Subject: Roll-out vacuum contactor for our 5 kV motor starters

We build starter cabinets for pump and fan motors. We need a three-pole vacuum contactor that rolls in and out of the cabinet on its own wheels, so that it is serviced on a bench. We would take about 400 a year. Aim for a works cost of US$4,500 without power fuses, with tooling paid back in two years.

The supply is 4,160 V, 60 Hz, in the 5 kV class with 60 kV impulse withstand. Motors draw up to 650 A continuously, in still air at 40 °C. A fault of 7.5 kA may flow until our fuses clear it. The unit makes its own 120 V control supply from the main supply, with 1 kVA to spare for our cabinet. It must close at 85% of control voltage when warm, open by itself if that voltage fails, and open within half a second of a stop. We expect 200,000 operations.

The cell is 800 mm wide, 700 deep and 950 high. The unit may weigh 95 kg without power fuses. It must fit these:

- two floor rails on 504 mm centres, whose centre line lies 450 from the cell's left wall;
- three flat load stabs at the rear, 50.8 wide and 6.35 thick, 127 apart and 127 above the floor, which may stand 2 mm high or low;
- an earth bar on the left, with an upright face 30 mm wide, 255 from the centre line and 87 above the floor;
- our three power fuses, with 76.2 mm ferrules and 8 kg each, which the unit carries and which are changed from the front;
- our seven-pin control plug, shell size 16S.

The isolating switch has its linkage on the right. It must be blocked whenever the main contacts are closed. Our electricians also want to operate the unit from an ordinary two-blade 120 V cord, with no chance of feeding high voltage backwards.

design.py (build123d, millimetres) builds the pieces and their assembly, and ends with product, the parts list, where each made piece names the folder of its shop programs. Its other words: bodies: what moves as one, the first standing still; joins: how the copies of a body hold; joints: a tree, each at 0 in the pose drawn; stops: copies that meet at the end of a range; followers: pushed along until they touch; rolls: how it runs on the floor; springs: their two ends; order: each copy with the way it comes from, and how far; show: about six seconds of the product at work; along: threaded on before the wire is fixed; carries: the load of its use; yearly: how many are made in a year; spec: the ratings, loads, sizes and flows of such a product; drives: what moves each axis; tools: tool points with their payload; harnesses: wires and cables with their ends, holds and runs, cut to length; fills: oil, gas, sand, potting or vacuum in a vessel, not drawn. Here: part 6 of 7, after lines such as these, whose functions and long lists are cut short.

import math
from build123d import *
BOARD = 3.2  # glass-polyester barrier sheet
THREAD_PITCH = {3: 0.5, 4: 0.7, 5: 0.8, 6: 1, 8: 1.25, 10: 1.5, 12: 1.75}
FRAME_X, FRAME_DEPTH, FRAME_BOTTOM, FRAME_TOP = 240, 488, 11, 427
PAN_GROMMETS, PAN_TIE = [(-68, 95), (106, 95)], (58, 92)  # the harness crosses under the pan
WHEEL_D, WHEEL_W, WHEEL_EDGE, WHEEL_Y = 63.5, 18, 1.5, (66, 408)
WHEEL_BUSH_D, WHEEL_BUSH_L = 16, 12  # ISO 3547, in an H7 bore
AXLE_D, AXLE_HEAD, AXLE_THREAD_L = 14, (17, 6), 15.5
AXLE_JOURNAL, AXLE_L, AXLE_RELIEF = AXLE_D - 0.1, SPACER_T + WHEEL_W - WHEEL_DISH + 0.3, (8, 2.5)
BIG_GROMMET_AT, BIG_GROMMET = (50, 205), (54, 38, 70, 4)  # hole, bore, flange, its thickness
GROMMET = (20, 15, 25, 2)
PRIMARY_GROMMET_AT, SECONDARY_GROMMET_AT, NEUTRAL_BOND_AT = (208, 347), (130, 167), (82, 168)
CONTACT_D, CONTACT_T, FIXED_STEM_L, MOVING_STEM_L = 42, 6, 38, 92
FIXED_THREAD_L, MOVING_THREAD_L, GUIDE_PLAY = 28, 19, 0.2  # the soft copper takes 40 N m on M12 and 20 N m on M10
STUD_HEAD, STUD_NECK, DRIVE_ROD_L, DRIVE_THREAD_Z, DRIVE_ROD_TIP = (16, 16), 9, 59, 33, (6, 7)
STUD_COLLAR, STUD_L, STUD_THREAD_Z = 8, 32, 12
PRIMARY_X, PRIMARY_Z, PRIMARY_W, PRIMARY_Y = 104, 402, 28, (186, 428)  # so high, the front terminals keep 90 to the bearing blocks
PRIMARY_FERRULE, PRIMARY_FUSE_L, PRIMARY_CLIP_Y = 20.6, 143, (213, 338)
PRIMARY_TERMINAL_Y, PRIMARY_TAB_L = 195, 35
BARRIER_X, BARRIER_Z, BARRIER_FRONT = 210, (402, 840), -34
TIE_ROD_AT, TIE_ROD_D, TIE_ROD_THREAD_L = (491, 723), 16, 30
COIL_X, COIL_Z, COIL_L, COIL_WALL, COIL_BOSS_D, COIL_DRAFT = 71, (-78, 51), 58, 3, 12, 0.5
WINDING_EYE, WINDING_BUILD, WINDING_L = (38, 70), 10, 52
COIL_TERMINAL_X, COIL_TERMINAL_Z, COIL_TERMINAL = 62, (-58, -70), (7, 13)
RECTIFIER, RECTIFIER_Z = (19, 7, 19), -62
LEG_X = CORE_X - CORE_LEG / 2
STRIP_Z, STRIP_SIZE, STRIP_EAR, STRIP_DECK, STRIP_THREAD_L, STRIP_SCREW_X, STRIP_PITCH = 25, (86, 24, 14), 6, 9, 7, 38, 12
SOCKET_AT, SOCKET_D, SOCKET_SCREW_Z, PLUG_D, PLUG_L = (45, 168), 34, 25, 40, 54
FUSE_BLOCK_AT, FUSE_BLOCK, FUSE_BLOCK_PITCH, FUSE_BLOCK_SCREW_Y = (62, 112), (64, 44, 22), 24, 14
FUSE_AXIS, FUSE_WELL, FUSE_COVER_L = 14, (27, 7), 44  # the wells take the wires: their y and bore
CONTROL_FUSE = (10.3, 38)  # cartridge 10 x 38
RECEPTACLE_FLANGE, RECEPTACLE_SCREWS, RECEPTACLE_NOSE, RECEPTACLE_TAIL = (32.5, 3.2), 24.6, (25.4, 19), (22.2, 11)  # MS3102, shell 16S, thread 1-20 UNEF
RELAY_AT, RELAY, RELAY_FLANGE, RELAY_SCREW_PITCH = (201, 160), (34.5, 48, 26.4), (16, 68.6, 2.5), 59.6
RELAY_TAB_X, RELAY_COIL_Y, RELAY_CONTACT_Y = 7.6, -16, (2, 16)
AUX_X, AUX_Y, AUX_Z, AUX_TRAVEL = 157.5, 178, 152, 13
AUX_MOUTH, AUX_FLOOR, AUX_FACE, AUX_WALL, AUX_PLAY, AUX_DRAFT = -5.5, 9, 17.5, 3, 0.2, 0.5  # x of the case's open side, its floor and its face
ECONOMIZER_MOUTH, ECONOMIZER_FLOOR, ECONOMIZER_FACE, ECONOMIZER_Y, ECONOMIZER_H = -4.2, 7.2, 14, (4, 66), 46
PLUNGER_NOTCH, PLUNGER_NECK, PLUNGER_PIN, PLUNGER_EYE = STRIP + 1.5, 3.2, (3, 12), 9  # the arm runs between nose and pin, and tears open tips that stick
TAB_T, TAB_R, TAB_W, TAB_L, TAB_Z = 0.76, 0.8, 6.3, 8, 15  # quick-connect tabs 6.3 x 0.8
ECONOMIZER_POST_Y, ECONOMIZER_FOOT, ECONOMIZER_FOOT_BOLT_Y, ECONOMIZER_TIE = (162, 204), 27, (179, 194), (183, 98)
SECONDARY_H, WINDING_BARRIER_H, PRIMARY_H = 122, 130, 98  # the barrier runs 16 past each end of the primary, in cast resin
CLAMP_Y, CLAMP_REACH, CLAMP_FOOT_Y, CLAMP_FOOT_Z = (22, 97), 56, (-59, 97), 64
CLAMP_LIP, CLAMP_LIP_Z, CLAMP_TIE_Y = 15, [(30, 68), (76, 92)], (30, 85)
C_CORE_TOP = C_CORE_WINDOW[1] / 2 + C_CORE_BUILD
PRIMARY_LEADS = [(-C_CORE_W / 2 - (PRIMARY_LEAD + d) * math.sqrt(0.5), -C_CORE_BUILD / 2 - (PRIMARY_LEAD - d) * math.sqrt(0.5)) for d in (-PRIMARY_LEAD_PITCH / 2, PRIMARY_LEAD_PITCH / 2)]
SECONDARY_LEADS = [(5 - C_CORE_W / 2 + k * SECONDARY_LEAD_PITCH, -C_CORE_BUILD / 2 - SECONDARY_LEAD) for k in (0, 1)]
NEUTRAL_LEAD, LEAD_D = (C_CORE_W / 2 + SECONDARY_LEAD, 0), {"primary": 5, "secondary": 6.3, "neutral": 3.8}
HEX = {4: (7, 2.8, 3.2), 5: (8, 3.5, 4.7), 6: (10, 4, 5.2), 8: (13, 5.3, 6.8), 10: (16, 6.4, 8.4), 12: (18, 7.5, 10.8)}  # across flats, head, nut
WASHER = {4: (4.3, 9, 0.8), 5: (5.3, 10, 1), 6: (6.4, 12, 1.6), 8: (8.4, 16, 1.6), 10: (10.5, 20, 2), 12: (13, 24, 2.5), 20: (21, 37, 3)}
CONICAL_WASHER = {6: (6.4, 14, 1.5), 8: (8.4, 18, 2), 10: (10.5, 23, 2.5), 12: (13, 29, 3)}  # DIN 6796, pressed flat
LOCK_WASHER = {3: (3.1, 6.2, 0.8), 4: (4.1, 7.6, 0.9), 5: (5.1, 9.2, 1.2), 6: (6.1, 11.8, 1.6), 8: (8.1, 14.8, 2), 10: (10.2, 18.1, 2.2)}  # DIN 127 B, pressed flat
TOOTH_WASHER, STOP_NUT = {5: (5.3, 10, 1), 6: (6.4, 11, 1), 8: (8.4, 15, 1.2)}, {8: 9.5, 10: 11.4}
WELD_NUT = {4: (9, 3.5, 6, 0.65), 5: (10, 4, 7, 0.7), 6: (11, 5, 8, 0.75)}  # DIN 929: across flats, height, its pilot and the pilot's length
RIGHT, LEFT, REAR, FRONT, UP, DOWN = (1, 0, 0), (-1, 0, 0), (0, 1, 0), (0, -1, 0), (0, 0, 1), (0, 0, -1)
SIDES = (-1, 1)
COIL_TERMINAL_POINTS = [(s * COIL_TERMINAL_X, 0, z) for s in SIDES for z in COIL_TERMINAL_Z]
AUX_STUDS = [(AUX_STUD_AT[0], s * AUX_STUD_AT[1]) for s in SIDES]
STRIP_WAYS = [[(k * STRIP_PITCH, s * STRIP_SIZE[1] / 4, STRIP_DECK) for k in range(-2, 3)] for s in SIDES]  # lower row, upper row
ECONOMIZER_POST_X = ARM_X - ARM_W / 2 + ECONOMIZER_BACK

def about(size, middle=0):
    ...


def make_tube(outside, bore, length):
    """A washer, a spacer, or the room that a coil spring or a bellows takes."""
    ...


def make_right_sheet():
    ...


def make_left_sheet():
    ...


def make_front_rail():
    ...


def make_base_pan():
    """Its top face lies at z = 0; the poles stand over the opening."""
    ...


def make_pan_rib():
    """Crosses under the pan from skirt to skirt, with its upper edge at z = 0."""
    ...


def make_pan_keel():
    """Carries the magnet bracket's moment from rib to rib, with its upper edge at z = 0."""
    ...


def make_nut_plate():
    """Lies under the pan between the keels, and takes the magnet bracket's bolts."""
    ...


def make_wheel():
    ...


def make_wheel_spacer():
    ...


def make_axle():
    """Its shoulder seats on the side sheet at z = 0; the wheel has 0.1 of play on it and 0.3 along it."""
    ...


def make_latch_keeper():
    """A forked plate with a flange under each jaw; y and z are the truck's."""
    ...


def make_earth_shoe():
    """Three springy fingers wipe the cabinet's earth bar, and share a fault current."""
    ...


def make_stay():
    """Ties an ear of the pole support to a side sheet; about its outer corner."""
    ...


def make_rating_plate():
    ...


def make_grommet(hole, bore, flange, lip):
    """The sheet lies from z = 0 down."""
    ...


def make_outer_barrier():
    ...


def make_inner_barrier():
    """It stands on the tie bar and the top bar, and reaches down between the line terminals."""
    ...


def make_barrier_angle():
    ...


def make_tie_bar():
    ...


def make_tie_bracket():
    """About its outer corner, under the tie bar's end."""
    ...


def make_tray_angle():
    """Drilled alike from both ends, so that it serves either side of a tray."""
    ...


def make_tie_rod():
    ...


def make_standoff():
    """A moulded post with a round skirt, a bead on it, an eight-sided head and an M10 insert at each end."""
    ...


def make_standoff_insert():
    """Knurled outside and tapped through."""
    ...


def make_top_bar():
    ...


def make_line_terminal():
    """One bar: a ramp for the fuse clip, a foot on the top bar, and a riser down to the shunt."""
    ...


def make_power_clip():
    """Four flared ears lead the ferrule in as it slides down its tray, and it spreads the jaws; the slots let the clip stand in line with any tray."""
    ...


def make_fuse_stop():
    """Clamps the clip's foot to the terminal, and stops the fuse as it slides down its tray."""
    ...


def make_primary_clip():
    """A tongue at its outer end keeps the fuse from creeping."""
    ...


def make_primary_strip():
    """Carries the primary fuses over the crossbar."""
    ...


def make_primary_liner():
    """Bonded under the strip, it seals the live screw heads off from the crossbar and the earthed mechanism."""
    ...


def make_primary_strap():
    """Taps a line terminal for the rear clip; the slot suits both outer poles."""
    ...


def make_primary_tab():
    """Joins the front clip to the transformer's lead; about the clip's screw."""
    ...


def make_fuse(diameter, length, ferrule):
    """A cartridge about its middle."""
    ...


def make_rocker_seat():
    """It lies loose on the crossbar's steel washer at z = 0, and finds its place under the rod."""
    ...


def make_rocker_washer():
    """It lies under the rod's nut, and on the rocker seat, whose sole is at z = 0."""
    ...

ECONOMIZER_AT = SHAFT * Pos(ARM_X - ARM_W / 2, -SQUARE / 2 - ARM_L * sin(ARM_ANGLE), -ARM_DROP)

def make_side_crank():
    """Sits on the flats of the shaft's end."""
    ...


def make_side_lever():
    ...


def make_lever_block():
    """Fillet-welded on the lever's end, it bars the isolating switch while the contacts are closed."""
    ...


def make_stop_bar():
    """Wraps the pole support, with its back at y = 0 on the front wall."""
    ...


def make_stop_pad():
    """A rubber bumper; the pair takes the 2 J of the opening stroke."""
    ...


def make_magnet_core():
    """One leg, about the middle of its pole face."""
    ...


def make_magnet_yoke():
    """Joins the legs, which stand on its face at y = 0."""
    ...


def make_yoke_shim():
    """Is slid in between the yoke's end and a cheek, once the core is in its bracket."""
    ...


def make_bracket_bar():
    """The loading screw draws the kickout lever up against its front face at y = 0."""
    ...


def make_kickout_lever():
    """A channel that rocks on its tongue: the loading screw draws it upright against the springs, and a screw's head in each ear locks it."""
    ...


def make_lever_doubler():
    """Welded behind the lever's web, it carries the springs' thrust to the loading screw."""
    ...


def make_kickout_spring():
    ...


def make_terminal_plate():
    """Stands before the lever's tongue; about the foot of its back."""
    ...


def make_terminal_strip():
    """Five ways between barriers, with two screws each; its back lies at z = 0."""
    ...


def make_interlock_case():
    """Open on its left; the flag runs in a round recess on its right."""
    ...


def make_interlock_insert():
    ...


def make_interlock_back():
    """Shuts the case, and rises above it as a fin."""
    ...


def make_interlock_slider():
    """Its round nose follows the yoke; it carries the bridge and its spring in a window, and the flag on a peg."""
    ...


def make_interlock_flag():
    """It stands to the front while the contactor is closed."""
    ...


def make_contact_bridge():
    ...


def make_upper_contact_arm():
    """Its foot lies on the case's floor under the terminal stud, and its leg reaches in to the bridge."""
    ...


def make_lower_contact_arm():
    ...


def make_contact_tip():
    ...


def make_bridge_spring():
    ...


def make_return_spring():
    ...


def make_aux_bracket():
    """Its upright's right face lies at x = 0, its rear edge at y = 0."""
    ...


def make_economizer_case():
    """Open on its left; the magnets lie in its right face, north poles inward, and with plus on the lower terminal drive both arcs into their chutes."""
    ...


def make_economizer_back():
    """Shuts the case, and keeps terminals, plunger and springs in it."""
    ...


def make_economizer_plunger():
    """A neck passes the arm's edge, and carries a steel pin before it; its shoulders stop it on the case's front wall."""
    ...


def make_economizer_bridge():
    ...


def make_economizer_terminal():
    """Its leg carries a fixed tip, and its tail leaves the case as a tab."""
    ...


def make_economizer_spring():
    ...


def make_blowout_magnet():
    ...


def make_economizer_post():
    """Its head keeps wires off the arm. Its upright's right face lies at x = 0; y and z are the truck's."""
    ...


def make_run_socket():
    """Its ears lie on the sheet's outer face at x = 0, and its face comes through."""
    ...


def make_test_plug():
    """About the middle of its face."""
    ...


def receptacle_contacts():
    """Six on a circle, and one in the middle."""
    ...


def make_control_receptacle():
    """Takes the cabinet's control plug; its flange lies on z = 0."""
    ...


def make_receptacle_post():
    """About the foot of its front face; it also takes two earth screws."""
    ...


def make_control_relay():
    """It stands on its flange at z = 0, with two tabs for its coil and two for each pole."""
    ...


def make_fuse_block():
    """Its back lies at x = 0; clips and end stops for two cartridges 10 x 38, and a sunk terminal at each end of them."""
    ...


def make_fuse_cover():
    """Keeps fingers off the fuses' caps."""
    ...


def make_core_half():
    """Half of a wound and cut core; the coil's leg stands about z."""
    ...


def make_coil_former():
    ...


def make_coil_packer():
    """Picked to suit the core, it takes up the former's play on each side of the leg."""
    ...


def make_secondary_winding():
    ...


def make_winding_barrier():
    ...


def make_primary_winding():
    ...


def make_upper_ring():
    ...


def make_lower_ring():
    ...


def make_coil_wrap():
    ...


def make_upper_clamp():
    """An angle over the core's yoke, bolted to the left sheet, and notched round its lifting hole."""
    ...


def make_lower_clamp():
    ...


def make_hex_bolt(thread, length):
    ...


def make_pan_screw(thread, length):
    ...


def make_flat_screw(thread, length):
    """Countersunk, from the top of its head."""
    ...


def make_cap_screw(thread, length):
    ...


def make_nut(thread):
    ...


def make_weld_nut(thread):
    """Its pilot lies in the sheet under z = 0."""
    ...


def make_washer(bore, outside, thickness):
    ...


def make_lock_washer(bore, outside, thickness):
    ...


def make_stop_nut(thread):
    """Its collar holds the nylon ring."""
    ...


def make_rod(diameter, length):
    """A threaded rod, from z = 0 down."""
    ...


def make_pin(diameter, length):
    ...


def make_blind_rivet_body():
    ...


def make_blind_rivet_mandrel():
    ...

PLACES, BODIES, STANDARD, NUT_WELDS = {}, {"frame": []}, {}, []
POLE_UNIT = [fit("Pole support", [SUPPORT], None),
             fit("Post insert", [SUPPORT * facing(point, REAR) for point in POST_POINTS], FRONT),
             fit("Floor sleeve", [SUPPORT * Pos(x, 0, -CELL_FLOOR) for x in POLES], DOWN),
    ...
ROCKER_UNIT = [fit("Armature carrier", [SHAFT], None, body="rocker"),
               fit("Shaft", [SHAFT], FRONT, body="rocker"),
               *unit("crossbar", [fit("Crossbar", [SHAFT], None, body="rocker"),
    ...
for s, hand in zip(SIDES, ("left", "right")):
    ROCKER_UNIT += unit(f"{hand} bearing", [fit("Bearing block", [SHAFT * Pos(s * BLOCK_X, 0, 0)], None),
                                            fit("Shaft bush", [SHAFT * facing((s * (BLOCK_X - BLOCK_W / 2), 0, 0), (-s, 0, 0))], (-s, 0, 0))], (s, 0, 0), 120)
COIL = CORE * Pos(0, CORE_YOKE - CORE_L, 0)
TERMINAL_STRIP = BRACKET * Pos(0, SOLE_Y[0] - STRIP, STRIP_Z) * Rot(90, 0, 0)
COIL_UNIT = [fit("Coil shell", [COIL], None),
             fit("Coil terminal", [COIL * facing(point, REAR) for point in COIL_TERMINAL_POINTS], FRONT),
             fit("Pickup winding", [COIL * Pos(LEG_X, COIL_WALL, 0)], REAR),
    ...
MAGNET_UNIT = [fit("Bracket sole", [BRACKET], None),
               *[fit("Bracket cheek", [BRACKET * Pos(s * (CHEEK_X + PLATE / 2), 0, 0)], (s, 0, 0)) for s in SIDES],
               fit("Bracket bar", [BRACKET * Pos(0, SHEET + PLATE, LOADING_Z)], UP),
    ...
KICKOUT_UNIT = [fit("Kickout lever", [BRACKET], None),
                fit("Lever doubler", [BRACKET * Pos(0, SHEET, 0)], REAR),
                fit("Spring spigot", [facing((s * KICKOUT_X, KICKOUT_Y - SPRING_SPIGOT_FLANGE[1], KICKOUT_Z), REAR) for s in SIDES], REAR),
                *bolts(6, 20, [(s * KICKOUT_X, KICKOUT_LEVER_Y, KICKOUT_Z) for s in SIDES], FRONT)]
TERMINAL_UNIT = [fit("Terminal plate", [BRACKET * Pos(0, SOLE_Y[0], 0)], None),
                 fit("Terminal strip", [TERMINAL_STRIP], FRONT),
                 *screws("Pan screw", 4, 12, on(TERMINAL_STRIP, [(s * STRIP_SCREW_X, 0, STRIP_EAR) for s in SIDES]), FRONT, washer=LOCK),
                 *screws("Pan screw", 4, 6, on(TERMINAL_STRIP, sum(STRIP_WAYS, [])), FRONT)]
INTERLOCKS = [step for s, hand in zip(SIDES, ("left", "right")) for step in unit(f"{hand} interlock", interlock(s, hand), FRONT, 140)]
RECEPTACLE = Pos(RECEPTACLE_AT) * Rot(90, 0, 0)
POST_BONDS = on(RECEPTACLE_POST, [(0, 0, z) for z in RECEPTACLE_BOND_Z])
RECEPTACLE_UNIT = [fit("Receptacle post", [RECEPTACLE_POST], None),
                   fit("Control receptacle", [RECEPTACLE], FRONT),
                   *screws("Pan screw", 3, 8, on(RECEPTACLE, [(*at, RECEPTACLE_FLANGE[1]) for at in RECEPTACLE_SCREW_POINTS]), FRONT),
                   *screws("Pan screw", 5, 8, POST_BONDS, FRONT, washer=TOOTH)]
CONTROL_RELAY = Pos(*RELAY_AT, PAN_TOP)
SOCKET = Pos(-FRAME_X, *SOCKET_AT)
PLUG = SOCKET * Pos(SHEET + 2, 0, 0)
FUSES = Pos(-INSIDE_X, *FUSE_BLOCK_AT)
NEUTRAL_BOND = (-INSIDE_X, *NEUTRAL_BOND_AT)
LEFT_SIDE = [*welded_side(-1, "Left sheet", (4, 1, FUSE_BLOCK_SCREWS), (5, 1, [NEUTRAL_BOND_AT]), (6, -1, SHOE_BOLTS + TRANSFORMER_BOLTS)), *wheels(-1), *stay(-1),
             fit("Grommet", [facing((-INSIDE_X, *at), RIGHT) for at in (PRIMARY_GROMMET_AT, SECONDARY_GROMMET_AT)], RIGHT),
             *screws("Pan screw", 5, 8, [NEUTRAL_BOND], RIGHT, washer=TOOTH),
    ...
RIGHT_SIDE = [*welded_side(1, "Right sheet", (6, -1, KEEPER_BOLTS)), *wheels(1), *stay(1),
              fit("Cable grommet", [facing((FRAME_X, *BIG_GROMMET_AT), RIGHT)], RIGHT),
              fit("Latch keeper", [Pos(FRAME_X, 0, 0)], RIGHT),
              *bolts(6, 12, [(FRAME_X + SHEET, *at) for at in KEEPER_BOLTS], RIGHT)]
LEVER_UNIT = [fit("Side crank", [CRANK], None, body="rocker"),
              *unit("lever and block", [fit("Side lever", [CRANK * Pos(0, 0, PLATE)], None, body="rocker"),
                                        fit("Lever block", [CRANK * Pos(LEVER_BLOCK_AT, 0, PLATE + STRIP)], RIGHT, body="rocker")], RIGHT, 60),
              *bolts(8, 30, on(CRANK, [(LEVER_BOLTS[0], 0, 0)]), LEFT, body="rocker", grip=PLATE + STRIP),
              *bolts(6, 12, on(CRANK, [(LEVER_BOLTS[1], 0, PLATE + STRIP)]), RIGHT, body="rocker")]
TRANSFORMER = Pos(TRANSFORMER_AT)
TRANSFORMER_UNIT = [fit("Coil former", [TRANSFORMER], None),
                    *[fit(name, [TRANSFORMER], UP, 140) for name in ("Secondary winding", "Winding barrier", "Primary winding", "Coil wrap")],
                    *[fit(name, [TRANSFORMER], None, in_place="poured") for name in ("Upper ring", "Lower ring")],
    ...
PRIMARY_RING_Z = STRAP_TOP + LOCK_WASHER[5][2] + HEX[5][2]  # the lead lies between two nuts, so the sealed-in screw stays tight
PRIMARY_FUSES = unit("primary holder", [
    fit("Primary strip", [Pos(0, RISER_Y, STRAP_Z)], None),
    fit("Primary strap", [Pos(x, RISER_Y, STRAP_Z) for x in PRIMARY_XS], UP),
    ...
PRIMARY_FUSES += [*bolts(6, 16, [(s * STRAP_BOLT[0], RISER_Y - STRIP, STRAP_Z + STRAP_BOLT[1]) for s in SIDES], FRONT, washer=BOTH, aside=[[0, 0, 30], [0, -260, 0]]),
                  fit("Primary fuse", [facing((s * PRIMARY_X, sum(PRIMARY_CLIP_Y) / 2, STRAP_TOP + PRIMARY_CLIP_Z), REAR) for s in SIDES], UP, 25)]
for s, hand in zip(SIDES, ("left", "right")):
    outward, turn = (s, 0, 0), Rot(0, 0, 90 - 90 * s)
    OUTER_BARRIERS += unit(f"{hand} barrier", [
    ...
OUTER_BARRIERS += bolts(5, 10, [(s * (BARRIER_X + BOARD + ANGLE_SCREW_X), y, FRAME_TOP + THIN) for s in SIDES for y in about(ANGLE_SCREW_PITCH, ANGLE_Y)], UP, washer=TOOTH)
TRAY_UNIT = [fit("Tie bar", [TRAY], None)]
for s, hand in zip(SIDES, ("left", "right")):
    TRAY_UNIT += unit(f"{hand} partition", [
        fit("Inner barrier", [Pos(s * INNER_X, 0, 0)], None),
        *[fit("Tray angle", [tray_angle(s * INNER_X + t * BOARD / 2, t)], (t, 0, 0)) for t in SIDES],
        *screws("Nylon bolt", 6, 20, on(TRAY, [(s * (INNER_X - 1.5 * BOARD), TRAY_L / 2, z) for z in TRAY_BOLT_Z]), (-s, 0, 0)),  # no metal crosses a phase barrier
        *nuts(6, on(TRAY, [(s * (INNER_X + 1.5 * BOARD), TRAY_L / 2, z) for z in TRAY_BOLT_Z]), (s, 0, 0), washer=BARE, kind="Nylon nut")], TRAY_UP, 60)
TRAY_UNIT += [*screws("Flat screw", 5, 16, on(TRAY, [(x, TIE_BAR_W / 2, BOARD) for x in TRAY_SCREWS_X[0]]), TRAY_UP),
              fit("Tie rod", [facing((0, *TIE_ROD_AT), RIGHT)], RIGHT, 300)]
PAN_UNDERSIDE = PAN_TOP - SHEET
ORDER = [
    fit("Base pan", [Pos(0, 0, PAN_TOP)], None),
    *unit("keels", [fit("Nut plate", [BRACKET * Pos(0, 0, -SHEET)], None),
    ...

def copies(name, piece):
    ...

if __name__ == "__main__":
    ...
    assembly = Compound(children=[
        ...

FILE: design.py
        *copies("Bracket bar", make_bracket_bar()),  # Bracket bar
        *copies("Magnet yoke", make_magnet_yoke()),  # Magnet yoke
        *copies("Magnet core", make_magnet_core()),  # Magnet core
        *copies("Yoke shim", make_yoke_shim()),  # Yoke shim
        *copies("Kickout lever", make_kickout_lever()),  # Kickout lever
        *copies("Lever doubler", make_lever_doubler()),  # Lever doubler
        *copies("Terminal plate", make_terminal_plate()),  # Terminal plate
        *copies("Terminal strip", make_terminal_strip()),  # Terminal strip
        *copies("Interlock case", make_interlock_case()),  # Interlock case
        *copies("Interlock insert", make_interlock_insert()),  # Interlock insert
        *copies("Lower contact arm", make_lower_contact_arm()),  # Lower contact arm
        *copies("Contact tip", make_contact_tip()),  # Contact tip
        *copies("Upper contact arm", make_upper_contact_arm()),  # Upper contact arm
        *copies("Interlock slider", make_interlock_slider()),  # Interlock slider
        *copies("Contact bridge", make_contact_bridge()),  # Contact bridge
        *copies("Bridge spring", make_bridge_spring()),  # Bridge spring
        *copies("Return spring", make_return_spring()),  # Return spring
        *copies("Interlock flag", make_interlock_flag()),  # Interlock flag
        *copies("Interlock back", make_interlock_back()),  # Interlock back
        *copies("Aux bracket", make_aux_bracket()),  # Aux bracket
        *copies("Receptacle post", make_receptacle_post()),  # Receptacle post
        *copies("Control receptacle", make_control_receptacle()),  # Control receptacle
        *copies("Control relay", make_control_relay()),  # Control relay
        *copies("Left sheet", make_left_sheet()),  # Left sheet
        *copies("Wheel", make_wheel()),  # Wheel
        *copies("Wheel bush", make_tube(WHEEL_BUSH_D, AXLE_D, WHEEL_BUSH_L)),  # Wheel bush
        *copies("Wheel spacer", make_wheel_spacer()),  # Wheel spacer
        *copies("Axle", make_axle()),  # Axle
        *copies("Stay", make_stay()),  # Stay
        *copies("Grommet", make_grommet(*GROMMET)),  # Grommet
        *copies("Rating plate", make_rating_plate()),  # Rating plate
        *copies("Earth shoe", make_earth_shoe()),  # Earth shoe
        *copies("Run socket", make_run_socket()),  # Run socket
        *copies("Test plug", make_test_plug()),  # Test plug
        *copies("Fuse block", make_fuse_block()),  # Fuse block
        *copies("Coil fuse", make_fuse(*CONTROL_FUSE, 10)),  # Coil fuse
        *copies("Secondary fuse", make_fuse(*CONTROL_FUSE, 10)),  # Secondary fuse
        *copies("Fuse cover", make_fuse_cover()),  # Fuse cover
        *copies("Right sheet", make_right_sheet()),  # Right sheet
        *copies("Cable grommet", make_grommet(*BIG_GROMMET)),  # Cable grommet
        *copies("Latch keeper", make_latch_keeper()),  # Latch keeper
        *copies("Side crank", make_side_crank()),  # Side crank
        *copies("Side lever", make_side_lever()),  # Side lever
        *copies("Lever block", make_lever_block()),  # Lever block
        *copies("Coil former", make_coil_former()),  # Coil former
        *copies("Coil packer", make_coil_packer()),  # Coil packer
        *copies("Secondary winding", make_secondary_winding()),  # Secondary winding
        *copies("Winding barrier", make_winding_barrier()),  # Winding barrier
        *copies("Primary winding", make_primary_winding()),  # Primary winding
        *copies("Coil wrap", make_coil_wrap()),  # Coil wrap
        *copies("Upper ring", make_upper_ring()),  # Upper ring
        *copies("Lower ring", make_lower_ring()),  # Lower ring
        *copies("Core half", make_core_half()),  # Core half
        *copies("Upper clamp", make_upper_clamp()),  # Upper clamp
        *copies("Lower clamp", make_lower_clamp()),  # Lower clamp
        *copies("Primary strip", make_primary_strip()),  # Primary strip

        *copies("Primary liner", make_primary_liner()),  # Primary liner
        *copies("Primary strap", make_primary_strap()),  # Primary strap
        *copies("Primary tab", make_primary_tab()),  # Primary tab
        *copies("Primary clip", make_primary_clip()),  # Primary clip
        *copies("Primary fuse", make_fuse(PRIMARY_FERRULE, PRIMARY_FUSE_L, 20)),  # Primary fuse
        *copies("Outer barrier", make_outer_barrier()),  # Outer barrier
        *copies("Barrier angle", make_barrier_angle()),  # Barrier angle
        *copies("Blind rivet body", make_blind_rivet_body()),  # Blind rivet body
        *copies("Blind rivet mandrel", make_blind_rivet_mandrel()),  # Blind rivet mandrel
        *copies("Tie bracket", make_tie_bracket()),  # Tie bracket
        *copies("Tie bar", make_tie_bar()),  # Tie bar
        *copies("Inner barrier", make_inner_barrier()),  # Inner barrier
        *copies("Tray angle", make_tray_angle()),  # Tray angle
        *copies("Tie rod", make_tie_rod()),  # Tie rod
        *copies("Base pan", make_base_pan()),  # Base pan
        *copies("Nut plate", make_nut_plate()),  # Nut plate
        *copies("Pan keel", make_pan_keel()),  # Pan keel
        *copies("Pan rib", make_pan_rib()),  # Pan rib
        *copies("Stop bar", make_stop_bar()),  # Stop bar
        *copies("Stop pad", make_stop_pad()),  # Stop pad
        *copies("Rocker seat", make_rocker_seat()),  # Rocker seat
        *copies("Rocker washer", make_rocker_washer()),  # Rocker washer
        *copies("Economizer case", make_economizer_case()),  # Economizer case
        *copies("Blow-out magnet", make_blowout_magnet()),  # Blow-out magnet
        *copies("Economizer terminal", make_economizer_terminal()),  # Economizer terminal
        *copies("Economizer plunger", make_economizer_plunger()),  # Economizer plunger
        *copies("Plunger pin", make_pin(*PLUNGER_PIN)),  # Plunger pin
        *copies("Economizer bridge", make_economizer_bridge()),  # Economizer bridge
        *copies("Economizer spring", make_economizer_spring()),  # Economizer spring
        *copies("Economizer back", make_economizer_back()),  # Economizer back
        *copies("Economizer post", make_economizer_post()),  # Economizer post
        *copies("Kickout spring", make_kickout_spring()),  # Kickout spring
        *copies("Front rail", make_front_rail()),  # Front rail
        *copies("Shaft washer", make_tube(18, 6.4, 1.6)),  # Shaft washer
        *copies("Standoff", make_standoff()),  # Standoff
        *copies("Standoff insert", make_standoff_insert()),  # Standoff insert
        *copies("Top bar", make_top_bar()),  # Top bar
        *copies("Line terminal", make_line_terminal()),  # Line terminal
        *copies("Power clip", make_power_clip()),  # Power clip
        *copies("Fuse stop", make_fuse_stop()),  # Fuse stop
        *copies("Hex bolt M5x10", make_hex_bolt(5, 10)),  # Hex bolt M5x10
        *copies("Hex bolt M5x12", make_hex_bolt(5, 12)),  # Hex bolt M5x12
        *copies("Hex bolt M6x12", make_hex_bolt(6, 12)),  # Hex bolt M6x12
        *copies("Hex bolt M6x16", make_hex_bolt(6, 16)),  # Hex bolt M6x16
        *copies("Hex bolt M6x20", make_hex_bolt(6, 20)),  # Hex bolt M6x20
        *copies("Hex bolt M6x25", make_hex_bolt(6, 25)),  # Hex bolt M6x25
        *copies("Hex bolt M8x20", make_hex_bolt(8, 20)),  # Hex bolt M8x20
        *copies("Hex bolt M8x25", make_hex_bolt(8, 25)),  # Hex bolt M8x25
        *copies("Hex bolt M8x30", make_hex_bolt(8, 30)),  # Hex bolt M8x30
        *copies("Hex bolt M8x35", make_hex_bolt(8, 35)),  # Hex bolt M8x35
        *copies("Hex bolt M8x60", make_hex_bolt(8, 60)),  # Hex bolt M8x60
        *copies("Hex bolt M8x80", make_hex_bolt(8, 80)),  # Hex bolt M8x80
        *copies("Hex bolt M10x16", make_hex_bolt(10, 16)),  # Hex bolt M10x16
        *copies("Hex bolt M10x40", make_hex_bolt(10, 40)),  # Hex bolt M10x40
        *copies("Hex bolt M12x45", make_hex_bolt(12, 45)),  # Hex bolt M12x45
        *copies("Pan screw M3x8", make_pan_screw(3, 8)),  # Pan screw M3x8
        *copies("Pan screw M4x6", make_pan_screw(4, 6)),  # Pan screw M4x6
        *copies("Pan screw M4x8", make_pan_screw(4, 8)),  # Pan screw M4x8
        *copies("Pan screw M4x10", make_pan_screw(4, 10)),  # Pan screw M4x10
        *copies("Pan screw M4x12", make_pan_screw(4, 12)),  # Pan screw M4x12
        *copies("Pan screw M4x20", make_pan_screw(4, 20)),  # Pan screw M4x20
        *copies("Pan screw M4x35", make_pan_screw(4, 35)),  # Pan screw M4x35
        *copies("Pan screw M5x8", make_pan_screw(5, 8)),  # Pan screw M5x8
        *copies("Pan screw M5x10", make_pan_screw(5, 10)),  # Pan screw M5x10
        *copies("Pan screw M6x10", make_pan_screw(6, 10)),  # Pan screw M6x10
        *copies("Pan screw M6x12", make_pan_screw(6, 12)),  # Pan screw M6x12
        *copies("Pan screw M6x16", make_pan_screw(6, 16)),  # Pan screw M6x16
        *copies("Cap screw M5x70", make_cap_screw(5, 70)),  # Cap screw M5x70
        *copies("Cap screw M8x20", make_cap_screw(8, 20)),  # Cap screw M8x20
        *copies("Cap screw M8x40", make_cap_screw(8, 40)),  # Cap screw M8x40
        *copies("Flat screw M4x16", make_flat_screw(4, 16)),  # Flat screw M4x16
        *copies("Flat screw M5x16", make_flat_screw(5, 16)),  # Flat screw M5x16
        *copies("Flat screw M5x20", make_flat_screw(5, 20)),  # Flat screw M5x20
        *copies("Flat screw M5x25", make_flat_screw(5, 25)),  # Flat screw M5x25
        *copies("Flat screw M5x30", make_flat_screw(5, 30)),  # Flat screw M5x30
        *copies("Nut M4", make_nut(4)),  # Nut M4
        *copies("Nut M5", make_nut(5)),  # Nut M5
        *copies("Nut M6", make_nut(6)),  # Nut M6
        *copies("Nut M8", make_nut(8)),  # Nut M8
        *copies("Nut M10", make_nut(10)),  # Nut M10
        *copies("Stop nut M8", make_stop_nut(8)),  # Stop nut M8
        *copies("Stop nut M10", make_stop_nut(10)),  # Stop nut M10
        *copies("Washer M4", make_washer(*WASHER[4])),  # Washer M4
        *copies("Washer M5", make_washer(*WASHER[5])),  # Washer M5
        *copies("Washer M6", make_washer(*WASHER[6])),  # Washer M6
        *copies("Washer M8", make_washer(*WASHER[8])),  # Washer M8
        *copies("Washer M10", make_washer(*WASHER[10])),  # Washer M10
        *copies("Washer M20", make_washer(*WASHER[20])),  # Washer M20
        *copies("Stud M6x225", make_rod(6, 225)),  # Stud M6x225
        *copies("Stud M8x45", make_rod(8, 45)),  # Stud M8x45
        *copies("Nylon screw M5x16", make_flat_screw(5, 16)),  # Nylon screw M5x16
        *copies("Nylon bolt M5x16", make_hex_bolt(5, 16)),  # Nylon bolt M5x16
        *copies("Nylon bolt M6x20", make_hex_bolt(6, 20)),  # Nylon bolt M6x20
        *copies("Nylon nut M6", make_nut(6)),  # Nylon nut M6
        *copies("Conical washer M6", make_washer(*CONICAL_WASHER[6])),  # Conical washer M6
        *copies("Conical washer M8", make_washer(*CONICAL_WASHER[8])),  # Conical washer M8
        *copies("Conical washer M10", make_washer(*CONICAL_WASHER[10])),  # Conical washer M10
        *copies("Conical washer M12", make_washer(*CONICAL_WASHER[12])),  # Conical washer M12
        *copies("Lock washer M3", make_lock_washer(*LOCK_WASHER[3])),  # Lock washer M3
        *copies("Lock washer M4", make_lock_washer(*LOCK_WASHER[4])),  # Lock washer M4
        *copies("Lock washer M5", make_lock_washer(*LOCK_WASHER[5])),  # Lock washer M5
        *copies("Lock washer M6", make_lock_washer(*LOCK_WASHER[6])),  # Lock washer M6
        *copies("Lock washer M8", make_lock_washer(*LOCK_WASHER[8])),  # Lock washer M8
        *copies("Lock washer M10", make_lock_washer(*LOCK_WASHER[10])),  # Lock washer M10
        *copies("Tooth washer M5", make_washer(*TOOTH_WASHER[5])),  # Tooth washer M5
        *copies("Tooth washer M6", make_washer(*TOOTH_WASHER[6])),  # Tooth washer M6
        *copies("Tooth washer M8", make_washer(*TOOTH_WASHER[8])),  # Tooth washer M8
        *copies("Weld nut M4", make_weld_nut(4)),  # Weld nut M4
        *copies("Weld nut M5", make_weld_nut(5)),  # Weld nut M5
        *copies("Weld nut M6", make_weld_nut(6)),  # Weld nut M6
    ])

GREY, YELLOW_ZINC, SILVER, RED = "#b4b8b8 paint", "#b89a5a metal", "silver", "#c83c42 plastic"


def made(name, material, finish, **more):
    return {name: {"folder": name.lower().replace(" ", "_"), "material": material, "finish": finish, **more}}


def bought(name, what, material, finish, grams, **more):
    return {name: {"bought": what, "material": material, "finish": finish, "grams": grams, **more}}


def thread(diameter, start, end, male=False):
    return {"male": male, "d": diameter, "pitch": THREAD_PITCH[diameter], "from": list(start), "to": list(end)}


def every(name):
    return [f"{name}-{k + 1}" for k in range(len(PLACES[name]))]


WASHER_GRAMS = {"Lock washer": {3: 0.1, 4: 0.2, 5: 0.4, 6: 0.9, 8: 1.6, 10: 2.8}, "Conical washer": {6: 1.4, 8: 3.1, 10: 6.5, 12: 12.4}, "Tooth washer": {5: 0.3, 6: 0.4, 8: 0.8}}
PIECES = [
    *[made(name, "mild steel S235", GREY) for name in ("Right sheet", "Left sheet", "Front rail", "Barrier angle")],
    *[made(name, "mild steel S235", YELLOW_ZINC) for name in (
        "Base pan", "Latch keeper", "Stay", "Tie bracket", "Spring seat", "Interlock yoke", "Economizer arm", "Stop bar", "Terminal plate",
        "Aux bracket", "Upper clamp", "Lower clamp", "Armature", "Magnet core", "Magnet yoke", "Fuse stop", "Lever block", "Economizer post")],
    *[made(name, "structural steel S355", YELLOW_ZINC) for name in (
        "Pan rib", "Pan keel", "Nut plate", "Bracket sole", "Bracket cheek", "Bracket bar", "Kickout lever", "Lever doubler", "Side crank", "Side lever",
        "Receptacle post")],
    *[made(name, "free-cutting steel 11SMnPb30", "zinc steel") for name in ("Wheel spacer", "Rocker seat", "Rocker washer", "Spring spigot", "Crossbar insert", "Post insert", "Standoff insert")],
    made("Wheel", "free-cutting steel 11SMnPb30", "#d6cbb0 metal"),
    made("Axle", "free-cutting steel 11SMnPb30", YELLOW_ZINC, threads=[thread(10, (0, 0, -AXLE_RELIEF[1]), (0, 0, -AXLE_THREAD_L), True)]),
    made("Stem stud", "free-cutting steel 11SMnPb30", "zinc steel", threads=[thread(10, (0, 0, STUD_THREAD_Z), (0, 0, STUD_L), True)]),
    made("Drive rod", "free-cutting steel 11SMnPb30", "zinc steel", threads=[thread(10, (0, 0, DRIVE_THREAD_Z), (0, 0, DRIVE_ROD_L), True)]),
    made("Shaft", "steel C45", "#7c8468 metal"),
    made("Bearing block", "aluminium 6061-T6", YELLOW_ZINC),
    made("Armature carrier", "aluminium A356", "aluminium"),
    made("Heat sink", "aluminium 6063-T6", "#26262a metal"),
    made("Rating plate", "aluminium 5052-H32", "white paint"),
    made("Residual pin", "bronze CuAl10", "bronze"),
    *[made(name, "GPO-3 laminate", RED) for name in ("Outer barrier", "Inner barrier", "Floor barrier", "Side shield", "Phase shield")],
    *[made(name, "GPO-3 laminate", "#e2b4bc plastic") for name in ("Tie bar", "Top bar")],
    *[made(name, "GPO-3 laminate", "#6e4a4c plastic") for name in ("Primary strip", "Primary liner")],
    made("Tray angle", "pultruded GRP", RED),
    made("Tie rod", "pultruded GRP", RED, threads=[thread(8, (0, 0, s * BARRIER_X), (0, 0, s * (BARRIER_X - TIE_ROD_THREAD_L))) for s in SIDES]),
    made("Pole support", "SMC", "#bebdb6 plastic"),
    made("Crossbar", "BMC", "#ebe7dc plastic"),
    made("Coil shell", "BMC", "black plastic"),
    made("Standoff", "BMC", "#303034 plastic"),
    *[made(name, "BMC", "#8e8e8c plastic") for name in ("Economizer case", "Economizer plunger")],
    made("Coil potting", "cast epoxy", "black plastic"),
    made("Drive insulator", "cast epoxy", "#8a3a28 plastic"),
    made("Stop pad", "rubber NBR", "black rubber"),
    made("Arm pad", "PA12", "#f2a53c plastic"),
    made("Stem guide", "PA6-GF30", "white plastic"),
    *[made(name, "brass C360", "brass") for name in ("Interlock insert", "Coil terminal")],
    made("Floor sleeve", "brass C360", "tin"),
    made("Interlock case", "bakelite", "#38383c plastic"),
    *[made(name, "phenolic laminate", "#38383c plastic") for name in ("Interlock back", "Economizer back", "Fuse cover")],
    made("Interlock slider", "BMC", "#8c2a2c plastic"),
    made("Interlock flag", "GPO-3 laminate", "#8c2a2c plastic"),
    *[made(name, "brass C260", "brass") for name in ("Contact bridge", "Upper contact arm", "Lower contact arm", "Economizer bridge", "Economizer terminal")],
    made("Contact tip", "silver contact AgNi", SILVER),
    *[made(name, "stainless steel 304", "stainless steel") for name in ("Bridge spring", "Return spring", "Economizer spring", "Yoke shim")],
    made("Finger saddle", "stainless steel 304", "stainless steel"),  # non-magnetic, as a pair encloses the phase current
    made("Finger leaf", "stainless spring steel 301", "stainless steel"),
    *[made(name, "copper ETP", SILVER) for name in ("Line terminal", "Load terminal", "Finger", "Primary strap", "Primary tab")],
    made("Shunt", "laminated busbar copper", SILVER),
    *[made(name, "copper CuCr1Zr", SILVER) for name in ("Power clip", "Earth shoe")],  # age-hardened strip: it yields at 350 MPa, and conducts 80% as well as copper
    made("Primary clip", "phosphor bronze", "#bcb094 metal", flexible=True),
    made("Fixed stem", "copper OFHC", SILVER),
    made("Moving stem", "copper OFHC", SILVER, threads=[thread(10, (0, 0, MOVING_STEM_L), (0, 0, MOVING_STEM_L - MOVING_THREAD_L))]),
    made("Contact", "copper-chromium contact", "#b08a78 metal"),  # CuCr25, with a little bismuth against chop and welds: 53 micro-ohms a pair at 240 N
    made("Ceramic", "ceramic Al2O3", "white plastic"),
    *[made(name, "nickel alloy Kovar", "nickel") for name in ("Fixed cap", "Bellows cap")],
    *[made(name, "stainless steel 304L", "stainless steel") for name in ("Bellows shield", "End shield", "Bellows collar", "Guide seat")],
    made("Arc shield", "copper OFHC", "copper"),
    made("Bellows", "stainless steel 316L", "stainless steel"),
    *[made(name, "spring steel", "zinc steel") for name in ("Kickout spring", "Overtravel spring", "Finger spring")],
    *[made(name, "copper winding", "copper") for name in ("Pickup winding", "Holding winding", "Primary winding", "Secondary winding")],
    *[made(name, "insulation winding", "#f2e4b4 plastic") for name in ("Coil former", "Winding barrier", "Coil wrap")],
    *[made(name, "cast epoxy", "#f2e4b4 plastic") for name in ("Upper ring", "Lower ring")],
    made("Coil packer", "G10 laminate", "#f2e4b4 plastic"),
    made("Core half", "grain-oriented electrical steel", "#5c5448 metal"),
    bought("Wheel bush", "wrapped plain bush ISO 3547, 14 x 16 x 12, PTFE-lined", "steel with a bronze and PTFE lining", "bronze", 4.2),
    bought("Getter", "getter ring 51 x 43 x 0.3, zirconium-aluminium on a stainless carrier", "stainless steel 304L", "#68686c metal", 1.3),
    bought("Shaft bush", "flanged plain bush 20 x 23 x 21.5, flange 30, plastic", "filled pa6 with solid lubricant", "dark grey plastic", 3.8),
    bought("Grommet", "rubber grommet for a 20 mm hole, 20 x 15, 3 mm panel", "rubber", "black rubber", 2.2, flexible=True),
    bought("Cable grommet", "rubber grommet for a 54 mm hole, 54 x 38, 3 mm panel", "rubber", "#56565a rubber", 28, flexible=True),
    bought("Shaft washer", "large washer M6, 6.4 x 18 x 1.6", "steel", "zinc steel", 2.8),
    bought("Primary fuse", "current-limiting fuse 5.5 kV 1 A, 20.6 x 143", "glass fibre tube with plated ferrules", "#d8d2bc plastic", 110),
    bought("Coil fuse", "time-delay fuse 10x38, 250 V 2 A", "ceramic with plated caps", "white plastic", 8),
    bought("Secondary fuse", "time-delay fuse 10x38, 250 V 10 A", "ceramic with plated caps", "white plastic", 8),
    bought("Fuse block", "fuse block, 2 poles, for fuses 10x38, 600 V 30 A, with sunk pressure-plate terminals for two wires each", "bakelite", "black plastic", 70),
    bought("Terminal strip", "barrier terminal strip, 5 poles, M4 screws, 300 V 20 A", "bakelite", "black plastic", 35,
           threads=[thread(4, (x, y, z), (x, y, z - STRIP_THREAD_L)) for row in STRIP_WAYS for x, y, z in row]),
    bought("Run socket", "panel socket NEMA 1-15R, 2 poles, polarized, 125 V 15 A", "PA6 with brass contacts", "black plastic", 50, threads=[thread(4, (0, 0, s * SOCKET_SCREW_Z), (-8, 0, s * SOCKET_SCREW_Z)) for s in SIDES]),
    bought("Test plug", "rewirable plug NEMA 1-15P, 2 poles, polarized, 125 V 15 A", "PA6 with brass blades", "black plastic", 60),
    bought("Rectifier", "bridge rectifier KBPC1006, 600 V 10 A, 150 A surge", "epoxy", "black plastic", 6),
    bought("Control receptacle", "box-mount receptacle MS3102A 16S-1S, 7 contacts with earth, 500 V 13 A", "aluminium shell with a DAP insert", "#5c6048 metal", 28),
    bought("Control relay", "power relay T92S7A22-120, 2 poles that make, 30 A 277 V, coil 120 V 60 Hz 4 VA, flange mount with 6.3 tabs", "PBT with brass tabs", "black plastic", 86),
    bought("Blow-out magnet", "disc magnet 10 x 5, N35SH, nickel plated, north face marked", "magnet NdFeB", "nickel", 3),
    bought("Blind rivet body", "blind rivet 4 x 10, dome, aluminium, grip 5 to 6.5", "aluminium AlMg3.5", "aluminium", 0.38, set=True),
    bought("Blind rivet mandrel", "blind rivet 4 x 10, dome, aluminium, grip 5 to 6.5", "mild steel", "zinc steel", 0.43),
    {"Plunger pin": {"bought": "ISO2338 3x12"}, "Arm dowel": {"bought": "ISO2338 3x10"}},
    {name: {"bought": standard, "finish": YELLOW_ZINC} for name, standard in STANDARD.items()},
    {"Hex bolt M8x35": {"bought": STANDARD["Hex bolt M8x35"], "finish": "zinc steel"}},  # the loading screw
    *[bought(f"{kind} M{d}", STANDARD[f"{kind} M{d}"], "spring steel", YELLOW_ZINC, grams) for kind, sizes in WASHER_GRAMS.items() for d, grams in sizes.items()],
    *[bought(f"Weld nut M{d}", STANDARD[f"Weld nut M{d}"], "mild steel", YELLOW_ZINC, grams, threads=[thread(d, (0, 0, -pilot), (0, 0, height - pilot))])
      for (d, (_, height, _, pilot)), grams in zip(WELD_NUT.items(), (1.3, 1.8, 2.7))],  # they take the coat of their sheet
    bought("Nylon screw M5x16", STANDARD["Nylon screw M5x16"], "PA6", "white plastic", 0.4, threads=[thread(5, (0, 0, -BOARD), (0, 0, -16), True)]),
    bought("Nylon bolt M5x16", STANDARD["Nylon bolt M5x16"], "PA6", "white plastic", 0.6, threads=[thread(5, (0, 0, 0), (0, 0, -16), True)]),
    bought("Nylon bolt M6x20", STANDARD["Nylon bolt M6x20"], "PA6", "white plastic", 1, threads=[thread(6, (0, 0, 0), (0, 0, -20), True)]),
    bought("Nylon nut M6", STANDARD["Nylon nut M6"], "PA6", "white plastic", 0.35, threads=[thread(6, (0, 0, 0), (0, 0, HEX[6][2]))]),
]

BOTTLE_JOINS = [[f"{a}-{i}", f"{b}-{j}", how] for k in (1, 2, 3) for a, i, b, j, how in (
    ("Fixed cap", k, "Fixed stem", k, "braze"), ("End shield", k, "Fixed cap", k, "braze"), ("Contact", 2 * k - 1, "Fixed stem", k, "braze"),
    ("Ceramic", k, "Fixed cap", k, "braze"), ("Contact", 2 * k, "Moving stem", k, "braze"), ("Bellows shield", k, "Moving stem", k, "braze"),
    ("Bellows", k, "Bellows collar", k, "braze"), ("Bellows collar", k, "Arc shield", k, "braze"), ("Arc shield", k, "Bellows cap", k, "braze"),
    ("Bellows cap", k, "Ceramic", k, "braze"), ("Guide seat", k, "Bellows cap", k, "braze"),
    ("Getter", k, "End shield", k, "weld"),  # spot welds
    ("Drive insulator", k, "Stem stud", k, "overmould"), ("Drive insulator", k, "Drive rod", k, "overmould"))]
TIP_CARRIERS = [f"{name}-{k}" for k in (1, 2) for name in ("Lower contact arm", "Upper contact arm", "Contact bridge", "Contact bridge")]
TIP_CARRIERS += every("Economizer terminal") + 2 * every("Economizer bridge")
INSERT_CASES = sorted(3 * every("Interlock case")) + 2 * every("Economizer case")
AUXILIARIES = [(1, "left", -AUX_X), (2, "right", AUX_X)]
WHEELS = [(f"{hand} {end} wheel", s, y) for s, hand in zip(SIDES, ("left", "right")) for y, end in zip(WHEEL_Y, ("front", "rear"))]


def end(copy, by, at, out, **more):
    return {"on": copy, "by": by, "at": list(at), "out": list(out), **more}


def spot(place, *point):
    return (place * Pos(point)).position


# Supplies. Main: 5 kV 720 A from the starter's fuses through clips, line terminals, shunts, bottles and load terminals to the fingers.
# Primary: 4,160 V 0.5 A from the outer line terminals through straps, primary fuses and the black leads to the transformer.
# Secondary: 120 V 17 A through the sleeved leads to the run socket, and nowhere else; a lead of its own earths X2 on the left sheet.
# Control: the test plug feeds both fuses, and way 2 (X2) of the terminal strip, whose five ways go on to the control receptacle.
# The 2 A coil fuse feeds way 1 (L): it lets the pickup pass, and blows within seconds if the armature stalls or the economizer stays shut.
# The cabinet's stop button joins pins 1 and 4, its start button pins 4 and 3, and way 3 feeds the control relay's coil (0.03 A).
# The relay's second pole feeds the magnet's rectifier from way 4 (12.6 A to pick up, 0.2 A to hold). The economizer shorts the holding winding.
# Its first pole, in series with the left interlock, seals in the start button: a stop or trip of 25 ms drops it for good, however slowly the magnet lets go.
# Auxiliary: the 10 A fuse feeds the cabinet at pin 6, and through the right interlock the running signal at pin 5.
# Test: with the isolating switch open, the test plug is moved to a polarized 120 V cord, which parts both circuits from the transformer.
# That cord brings no earth: the control plug stays in, or on a bench a lead is put on an earth screw of the receptacle's post.
# Either can be forgotten, so no cord is used until a ground-fault interrupter is built in to take it, and the unit's own plug fits no ordinary cord; both are still missing here.
# Earth: the shoe, and pin 7 of the control receptacle. Toothed washers bond the painted sheets and the rail to the pan, and green wires bond
# pin 7, the shaft, which turns in plastic bushes, and the stop bar, which hangs on the pole support.
PRIMARY_HARNESS = {
    "name": "Primary leads", "after": "Coil wrap-1",  # they are soldered on, and cast in with the coil
    "ends": {**{name: end("Primary winding-1", "solder", spot(TRANSFORMER, *lead, PRIMARY_H / 2), UP) for name, lead in zip(("h1", "h2"), PRIMARY_LEADS)},
             **{hand: end(stud, "ring M5", (s * PRIMARY_X, PRIMARY_TERMINAL_Y, PRIMARY_RING_Z), (-0.6 * s, -0.8, 0), row=UP, fitted_in_place=True, after="@primary holder")
                for s, hand, stud in zip(SIDES, ("left", "right"), every("Flat screw M5x25"))}},
    "holds": {"pair": {"at": [-394, 57, 398], "along": [0, 0.95, 0.3]},
              **{name: {"tie": "Upper clamp-1", "at": spot(TRANSFORMER, 1 - CLAMP_REACH, y, C_CORE_TOP - 3.8), "along": REAR, "after": "Upper clamp-1"}
                 for name, y in zip(("clamp 1", "clamp 2"), CLAMP_TIE_Y)},
              "mouth": {"at": [-FRAME_X - 14, *PRIMARY_GROMMET_AT], "along": RIGHT},
              "fork": {"at": [-112, 155, 330], "along": [0.98, -0.15, -0.1]}},
    "runs": [["h1", 72, [-381, 18, 384], [-386, 32, 398], "pair"], ["h2", 49, [-402, 39, 382], "pair"], ["pair", 38, "clamp 1", 57, "clamp 2", 194, [-376, 188, 398], [-315, 207, 358], "mouth"],
             {"via": ["mouth", 159, [-228, 204, 347], [-198, 177, 342], [-168, 163, 337], "fork"], "cover": "white sleeve", "dressed": True},
             ["fork", 148, [-72, 152, 330], [-52, 157, 368], [-76, 166, 413], "left"],
             ["fork", 278, [-10, 154, 313], [42, 155, 331], [76, 164, 403], "right"]],
    "wires": [["H1", "h1.1", "left.1", "AWG12 silicone 5 kV black", 0.5], ["H2", "h2.1", "right.1", "AWG12 silicone 5 kV black", 0.5]],
}
SECONDARY_HARNESSES = [{
    "name": f"Secondary lead {net}",
    "ends": {"coil": end("Secondary winding-1", "lead", spot(TRANSFORMER, *lead, -SECONDARY_H / 2), DOWN), "socket": end("Run socket-1", "screw", spot(SOCKET, -22, 0, z), LEFT)},
    "runs": [{"via": ["coil", length, spot(TRANSFORMER, lead[0] - 10, lead[1], -115), spot(SOCKET, -82, 0, z - 4), "socket"], "cover": "white sleeve"}],
    "wires": [[net, "coil.1", "socket.1", "AWG10 silicone 600 V black", 17]],
} for net, lead, z, length in zip(("X1", "X2"), SECONDARY_LEADS, (-9, 9), (192, 172))]

COIL_ENDS = {name: end(screw, "ring M4", spot(COIL, *point), (math.copysign(1, point[0]), 0, 0), row=FRONT)
             for name, screw, point in zip(("e1", "e2", "a1", "a2"), every("Pan screw M4x8"), COIL_TERMINAL_POINTS)}
WINDING_FOOT, LEAD_Y = -WINDING_EYE[1] / 2 - WINDING_BUILD, 38
# Both windings have the same hand, with the start at lead 1 and the finish at lead 2. The tap joins the two finishes,
# so the current circles the legs in opposite senses, and their ampere-turns add round the core.
COIL_HARNESS = {
    "name": "Coil leads", "after": "Rectifier-1",
    "ends": {**{name: end(terminal, "solder", spot(COIL, x, COIL_TERMINAL[1], z), REAR) for name, terminal, (x, _, z) in zip(COIL_ENDS, every("Coil terminal"), COIL_TERMINAL_POINTS)},
             **{name: end(f"{name.title()} winding-1", "lead", spot(COIL, s * LEG_X, LEAD_Y + 10, WINDING_FOOT), DOWN, row=RIGHT, pitch=3) for s, name in zip(SIDES, ("holding", "pickup"))},
             "bridge": end("Rectifier-1", "solder", spot(COIL, 0, COIL_WALL + RECTIFIER[1], RECTIFIER_Z), REAR, row=RIGHT, pitch=5)},
    "holds": {name: {"at": spot(COIL, x, LEAD_Y, RECTIFIER_Z), "along": RIGHT} for name, x in (("left", -LEG_X), ("middle", 0), ("right", LEG_X))},
    "runs": [["e1", 40, "left", 38, "middle", 38, "right", 40, "a1"], ["e2", 41, "left"], ["a2", 41, "right"], ["holding", 22, "left"], ["pickup", 22, "right"], ["bridge", 28, "middle"]],
    "wires": [["COIL", "a1.1", "bridge.2", "AWG22 PTFE white", 0.2], ["X2", "a2.1", "bridge.3", "AWG22 PTFE white", 0.2], ["DC+", "bridge.4", "pickup.1", "AWG22 PTFE red", 0.2],
              ["TAP", "pickup.2", "holding.2", "AWG22 PTFE yellow", 0.2], ["TAP", "holding.2", "e1.1", "AWG22 PTFE yellow", 0.2],
              ["DC-", "holding.1", "e2.1", "AWG22 PTFE black", 0.2], ["DC-", "e2.1", "bridge.1", "AWG22 PTFE black", 0.2]],
}

# The blow-out works one way only: the tap is plus, and goes to the lower tab. Each lead has a marker of its sign at the economizer's end.
ECONOMIZER_HARNESS = {
    "name": "Economizer leads", "after": "@magnet",
    "ends": {"e1": COIL_ENDS["e1"], "e2": COIL_ENDS["e2"],
             **{level: end(tab, "spade 6.3 insulated", spot(ECONOMIZER_AT, 0, ECONOMIZER_Y[1], s * (TAB_Z - TAB_T / 2)), REAR, row=RIGHT, keyed=f"wire marker {sign}")
                for s, level, sign, tab in zip(SIDES, ("lower", "upper"), ("plus", "minus"), every("Economizer terminal"))}},
    "holds": {"post": {"tie": "Economizer post-1", "at": [ECONOMIZER_POST_X + 3.5, *ECONOMIZER_TIE], "along": FRONT},
              "pair": {"at": [-88, 232, 138], "along": FRONT}},
    "runs": [["lower", 65, [-98, 258, 131], "pair"], ["upper", 65, [-98, 258, 147], "pair"],
             {"via": ["pair", 80, [-88, 214, 126], [-98, 204, 104], "post"], "cover": "white ties"},
             ["post", 65, [-106, 160, 100], "e1"], ["post", 65, [-106, 160, 89], "e2"]],
    "wires": [["TAP", "e1.1", "lower.1", "AWG16 red", 0.2], ["DC-", "e2.1", "upper.1", "AWG16 red", 0.2]],
}

AUX_ENDS = {f"{hand} {level}": end(f"Pan screw M4x20-{2 * k - 1 + row}", "ring M4", (x + AUX_FACE + HEX[4][2], AUX_Y + y, AUX_Z + z), FRONT, row=RIGHT)
            for k, hand, x in AUXILIARIES for row, (level, (y, z)) in enumerate(zip(("lower", "upper"), AUX_STUDS))}
(LEFT_WELL, RIGHT_WELL), UNDER_PAN = PAN_GROMMETS, PAN_UNDERSIDE - 5
CONTROL_HARNESS = {
    "name": "Control wiring", "after": "@transformer",
    "ends": {"neutral": end("Secondary winding-1", "lead", spot(TRANSFORMER, *NEUTRAL_LEAD, -SECONDARY_H / 2), DOWN),
             "base": end("Pan screw M5x8-1", "ring M5", POST_BONDS[0], LEFT, row=FRONT),
             "bond": end("Pan screw M5x8-3", "ring M5", NEUTRAL_BOND, UP, row=RIGHT),
             "cabinet": end("Control receptacle-1", "solder", spot(RECEPTACLE, 0, 0, -RECEPTACLE_TAIL[1]), REAR,
                            pins={str(k): spot(RECEPTACLE, *at, -RECEPTACLE_TAIL[1]) for k, at in enumerate(receptacle_contacts(), 1)}),
             "plug": end("Test plug-1", "screw", spot(PLUG, PLUG_L, 0, 0), RIGHT, row=UP, pitch=4),
             **{f"{name} {k}": end("Fuse block-1", "screw", spot(FUSES, FUSE_AXIS, s * FUSE_WELL[0], z), RIGHT)
                for s, name in zip(SIDES, ("fused", "feed")) for k, z in enumerate(about(FUSE_BLOCK_PITCH), 1)},
             "strip": end("Terminal strip-1", "fork M4", spot(TERMINAL_STRIP, 0, -STRIP_SIZE[1] / 4, STRIP_DECK), DOWN, row=FRONT,
                          pins={str(k): spot(TERMINAL_STRIP, *way) for k, way in enumerate(STRIP_WAYS[0], 1)}),
             **{name: end("Control relay-1", "spade 6.3 insulated", spot(CONTROL_RELAY, 0, y, RELAY[2]), UP, row=RIGHT, pitch=2 * RELAY_TAB_X)
                for name, y in zip(("relay coil", "relay in", "relay out"), (RELAY_COIL_Y, *RELAY_CONTACT_Y))},
             "a1": COIL_ENDS["a1"], "a2": COIL_ENDS["a2"], **AUX_ENDS},
    "holds": {"top": {"at": [-190, 88, 160], "along": [0.7, 0, -0.7]}, "middle": {"at": [-150, 92, 122], "along": [0.7, 0.1, -0.7]},
              "low": {"at": [LEFT_WELL[0] - 26, LEFT_WELL[1], 98], "along": [0.95, 0, -0.3]},
              "pan": {"tie": "Base pan-1", "at": [*PAN_TIE, UNDER_PAN], "along": RIGHT},
              "ways": {"at": [0, PAN_TIE[1], UNDER_PAN - 12], "along": RIGHT}, "rise": {"at": [*RIGHT_WELL, 92], "along": UP},
              "side": {"at": [140, 92, 128], "along": RIGHT}, "relay": {"at": [206, 122, 146], "along": REAR}},
    "runs": [{"via": ["neutral", 220, [-280, 66, 215], [-272, 100, 176], [-254, 128, 167], [-228, 129, 167], [-205, 108, 168], "top"], "cover": "white ties"},
             ["bond", 220, [-226, 82, 205], [-183, 85, 228], [-140, 88, 205], [-150, 88, 172], "top"],
             {"via": ["plug", 185, [-140, 45, 160], [-108, 56, 176], [-150, 72, 180], "top"], "cover": "white ties"},
             ["feed 1", 84, [-196, 88, 108], [-184, 84, 132], "top"], ["feed 2", 56, [-204, 92, 132], "top"],
             {"via": ["top", 58, "middle", 64, "low", 135, [*LEFT_WELL, 76], [*LEFT_WELL, 58], [-48, 93, 43], "ways", 62, "pan", 105, [76, 92, 48], [96, 94, 42], [*RIGHT_WELL, 64], "rise"], "cover": "white ties"},
             ["fused 1", 140, [-185, 36, 102], [-140, 56, 112], "middle"], ["fused 2", 114, [-190, 36, 124], [-160, 62, 134], "middle"],
             {"via": ["left upper", 135, [-136, 125, 182], [-165, 92, 168], "middle"], "cover": "white ties"}, ["left lower", 98, [-132, 122, 114], "low"],
             ["strip", 32, "ways"],
             ["a1", 105, [92, 150, 112], [94, 118, 122], "rise"], ["a2", 95, [98, 150, 94], [100, 120, 108], "rise"],
             {"via": ["rise", 70, [108, 95, 120], "side"], "cover": "white ties"}, ["base", 62, [150, 80, 108], "side"],
             {"via": ["cabinet", 125, [194, 118, 168], [190, 114, 138], [165, 98, 130], "side"], "cover": "white ties"},
             ["right upper", 115, [181, 128, 168], [178, 108, 140], "side"], ["right lower", 95, [180, 122, 122], [165, 98, 122], "side"],
             {"via": ["side", 90, [170, 96, 136], [198, 104, 144], "relay"], "cover": "white ties"},
             ["relay", 51, "relay coil"], ["relay", 65, "relay in"], ["relay", 80, "relay out"]],
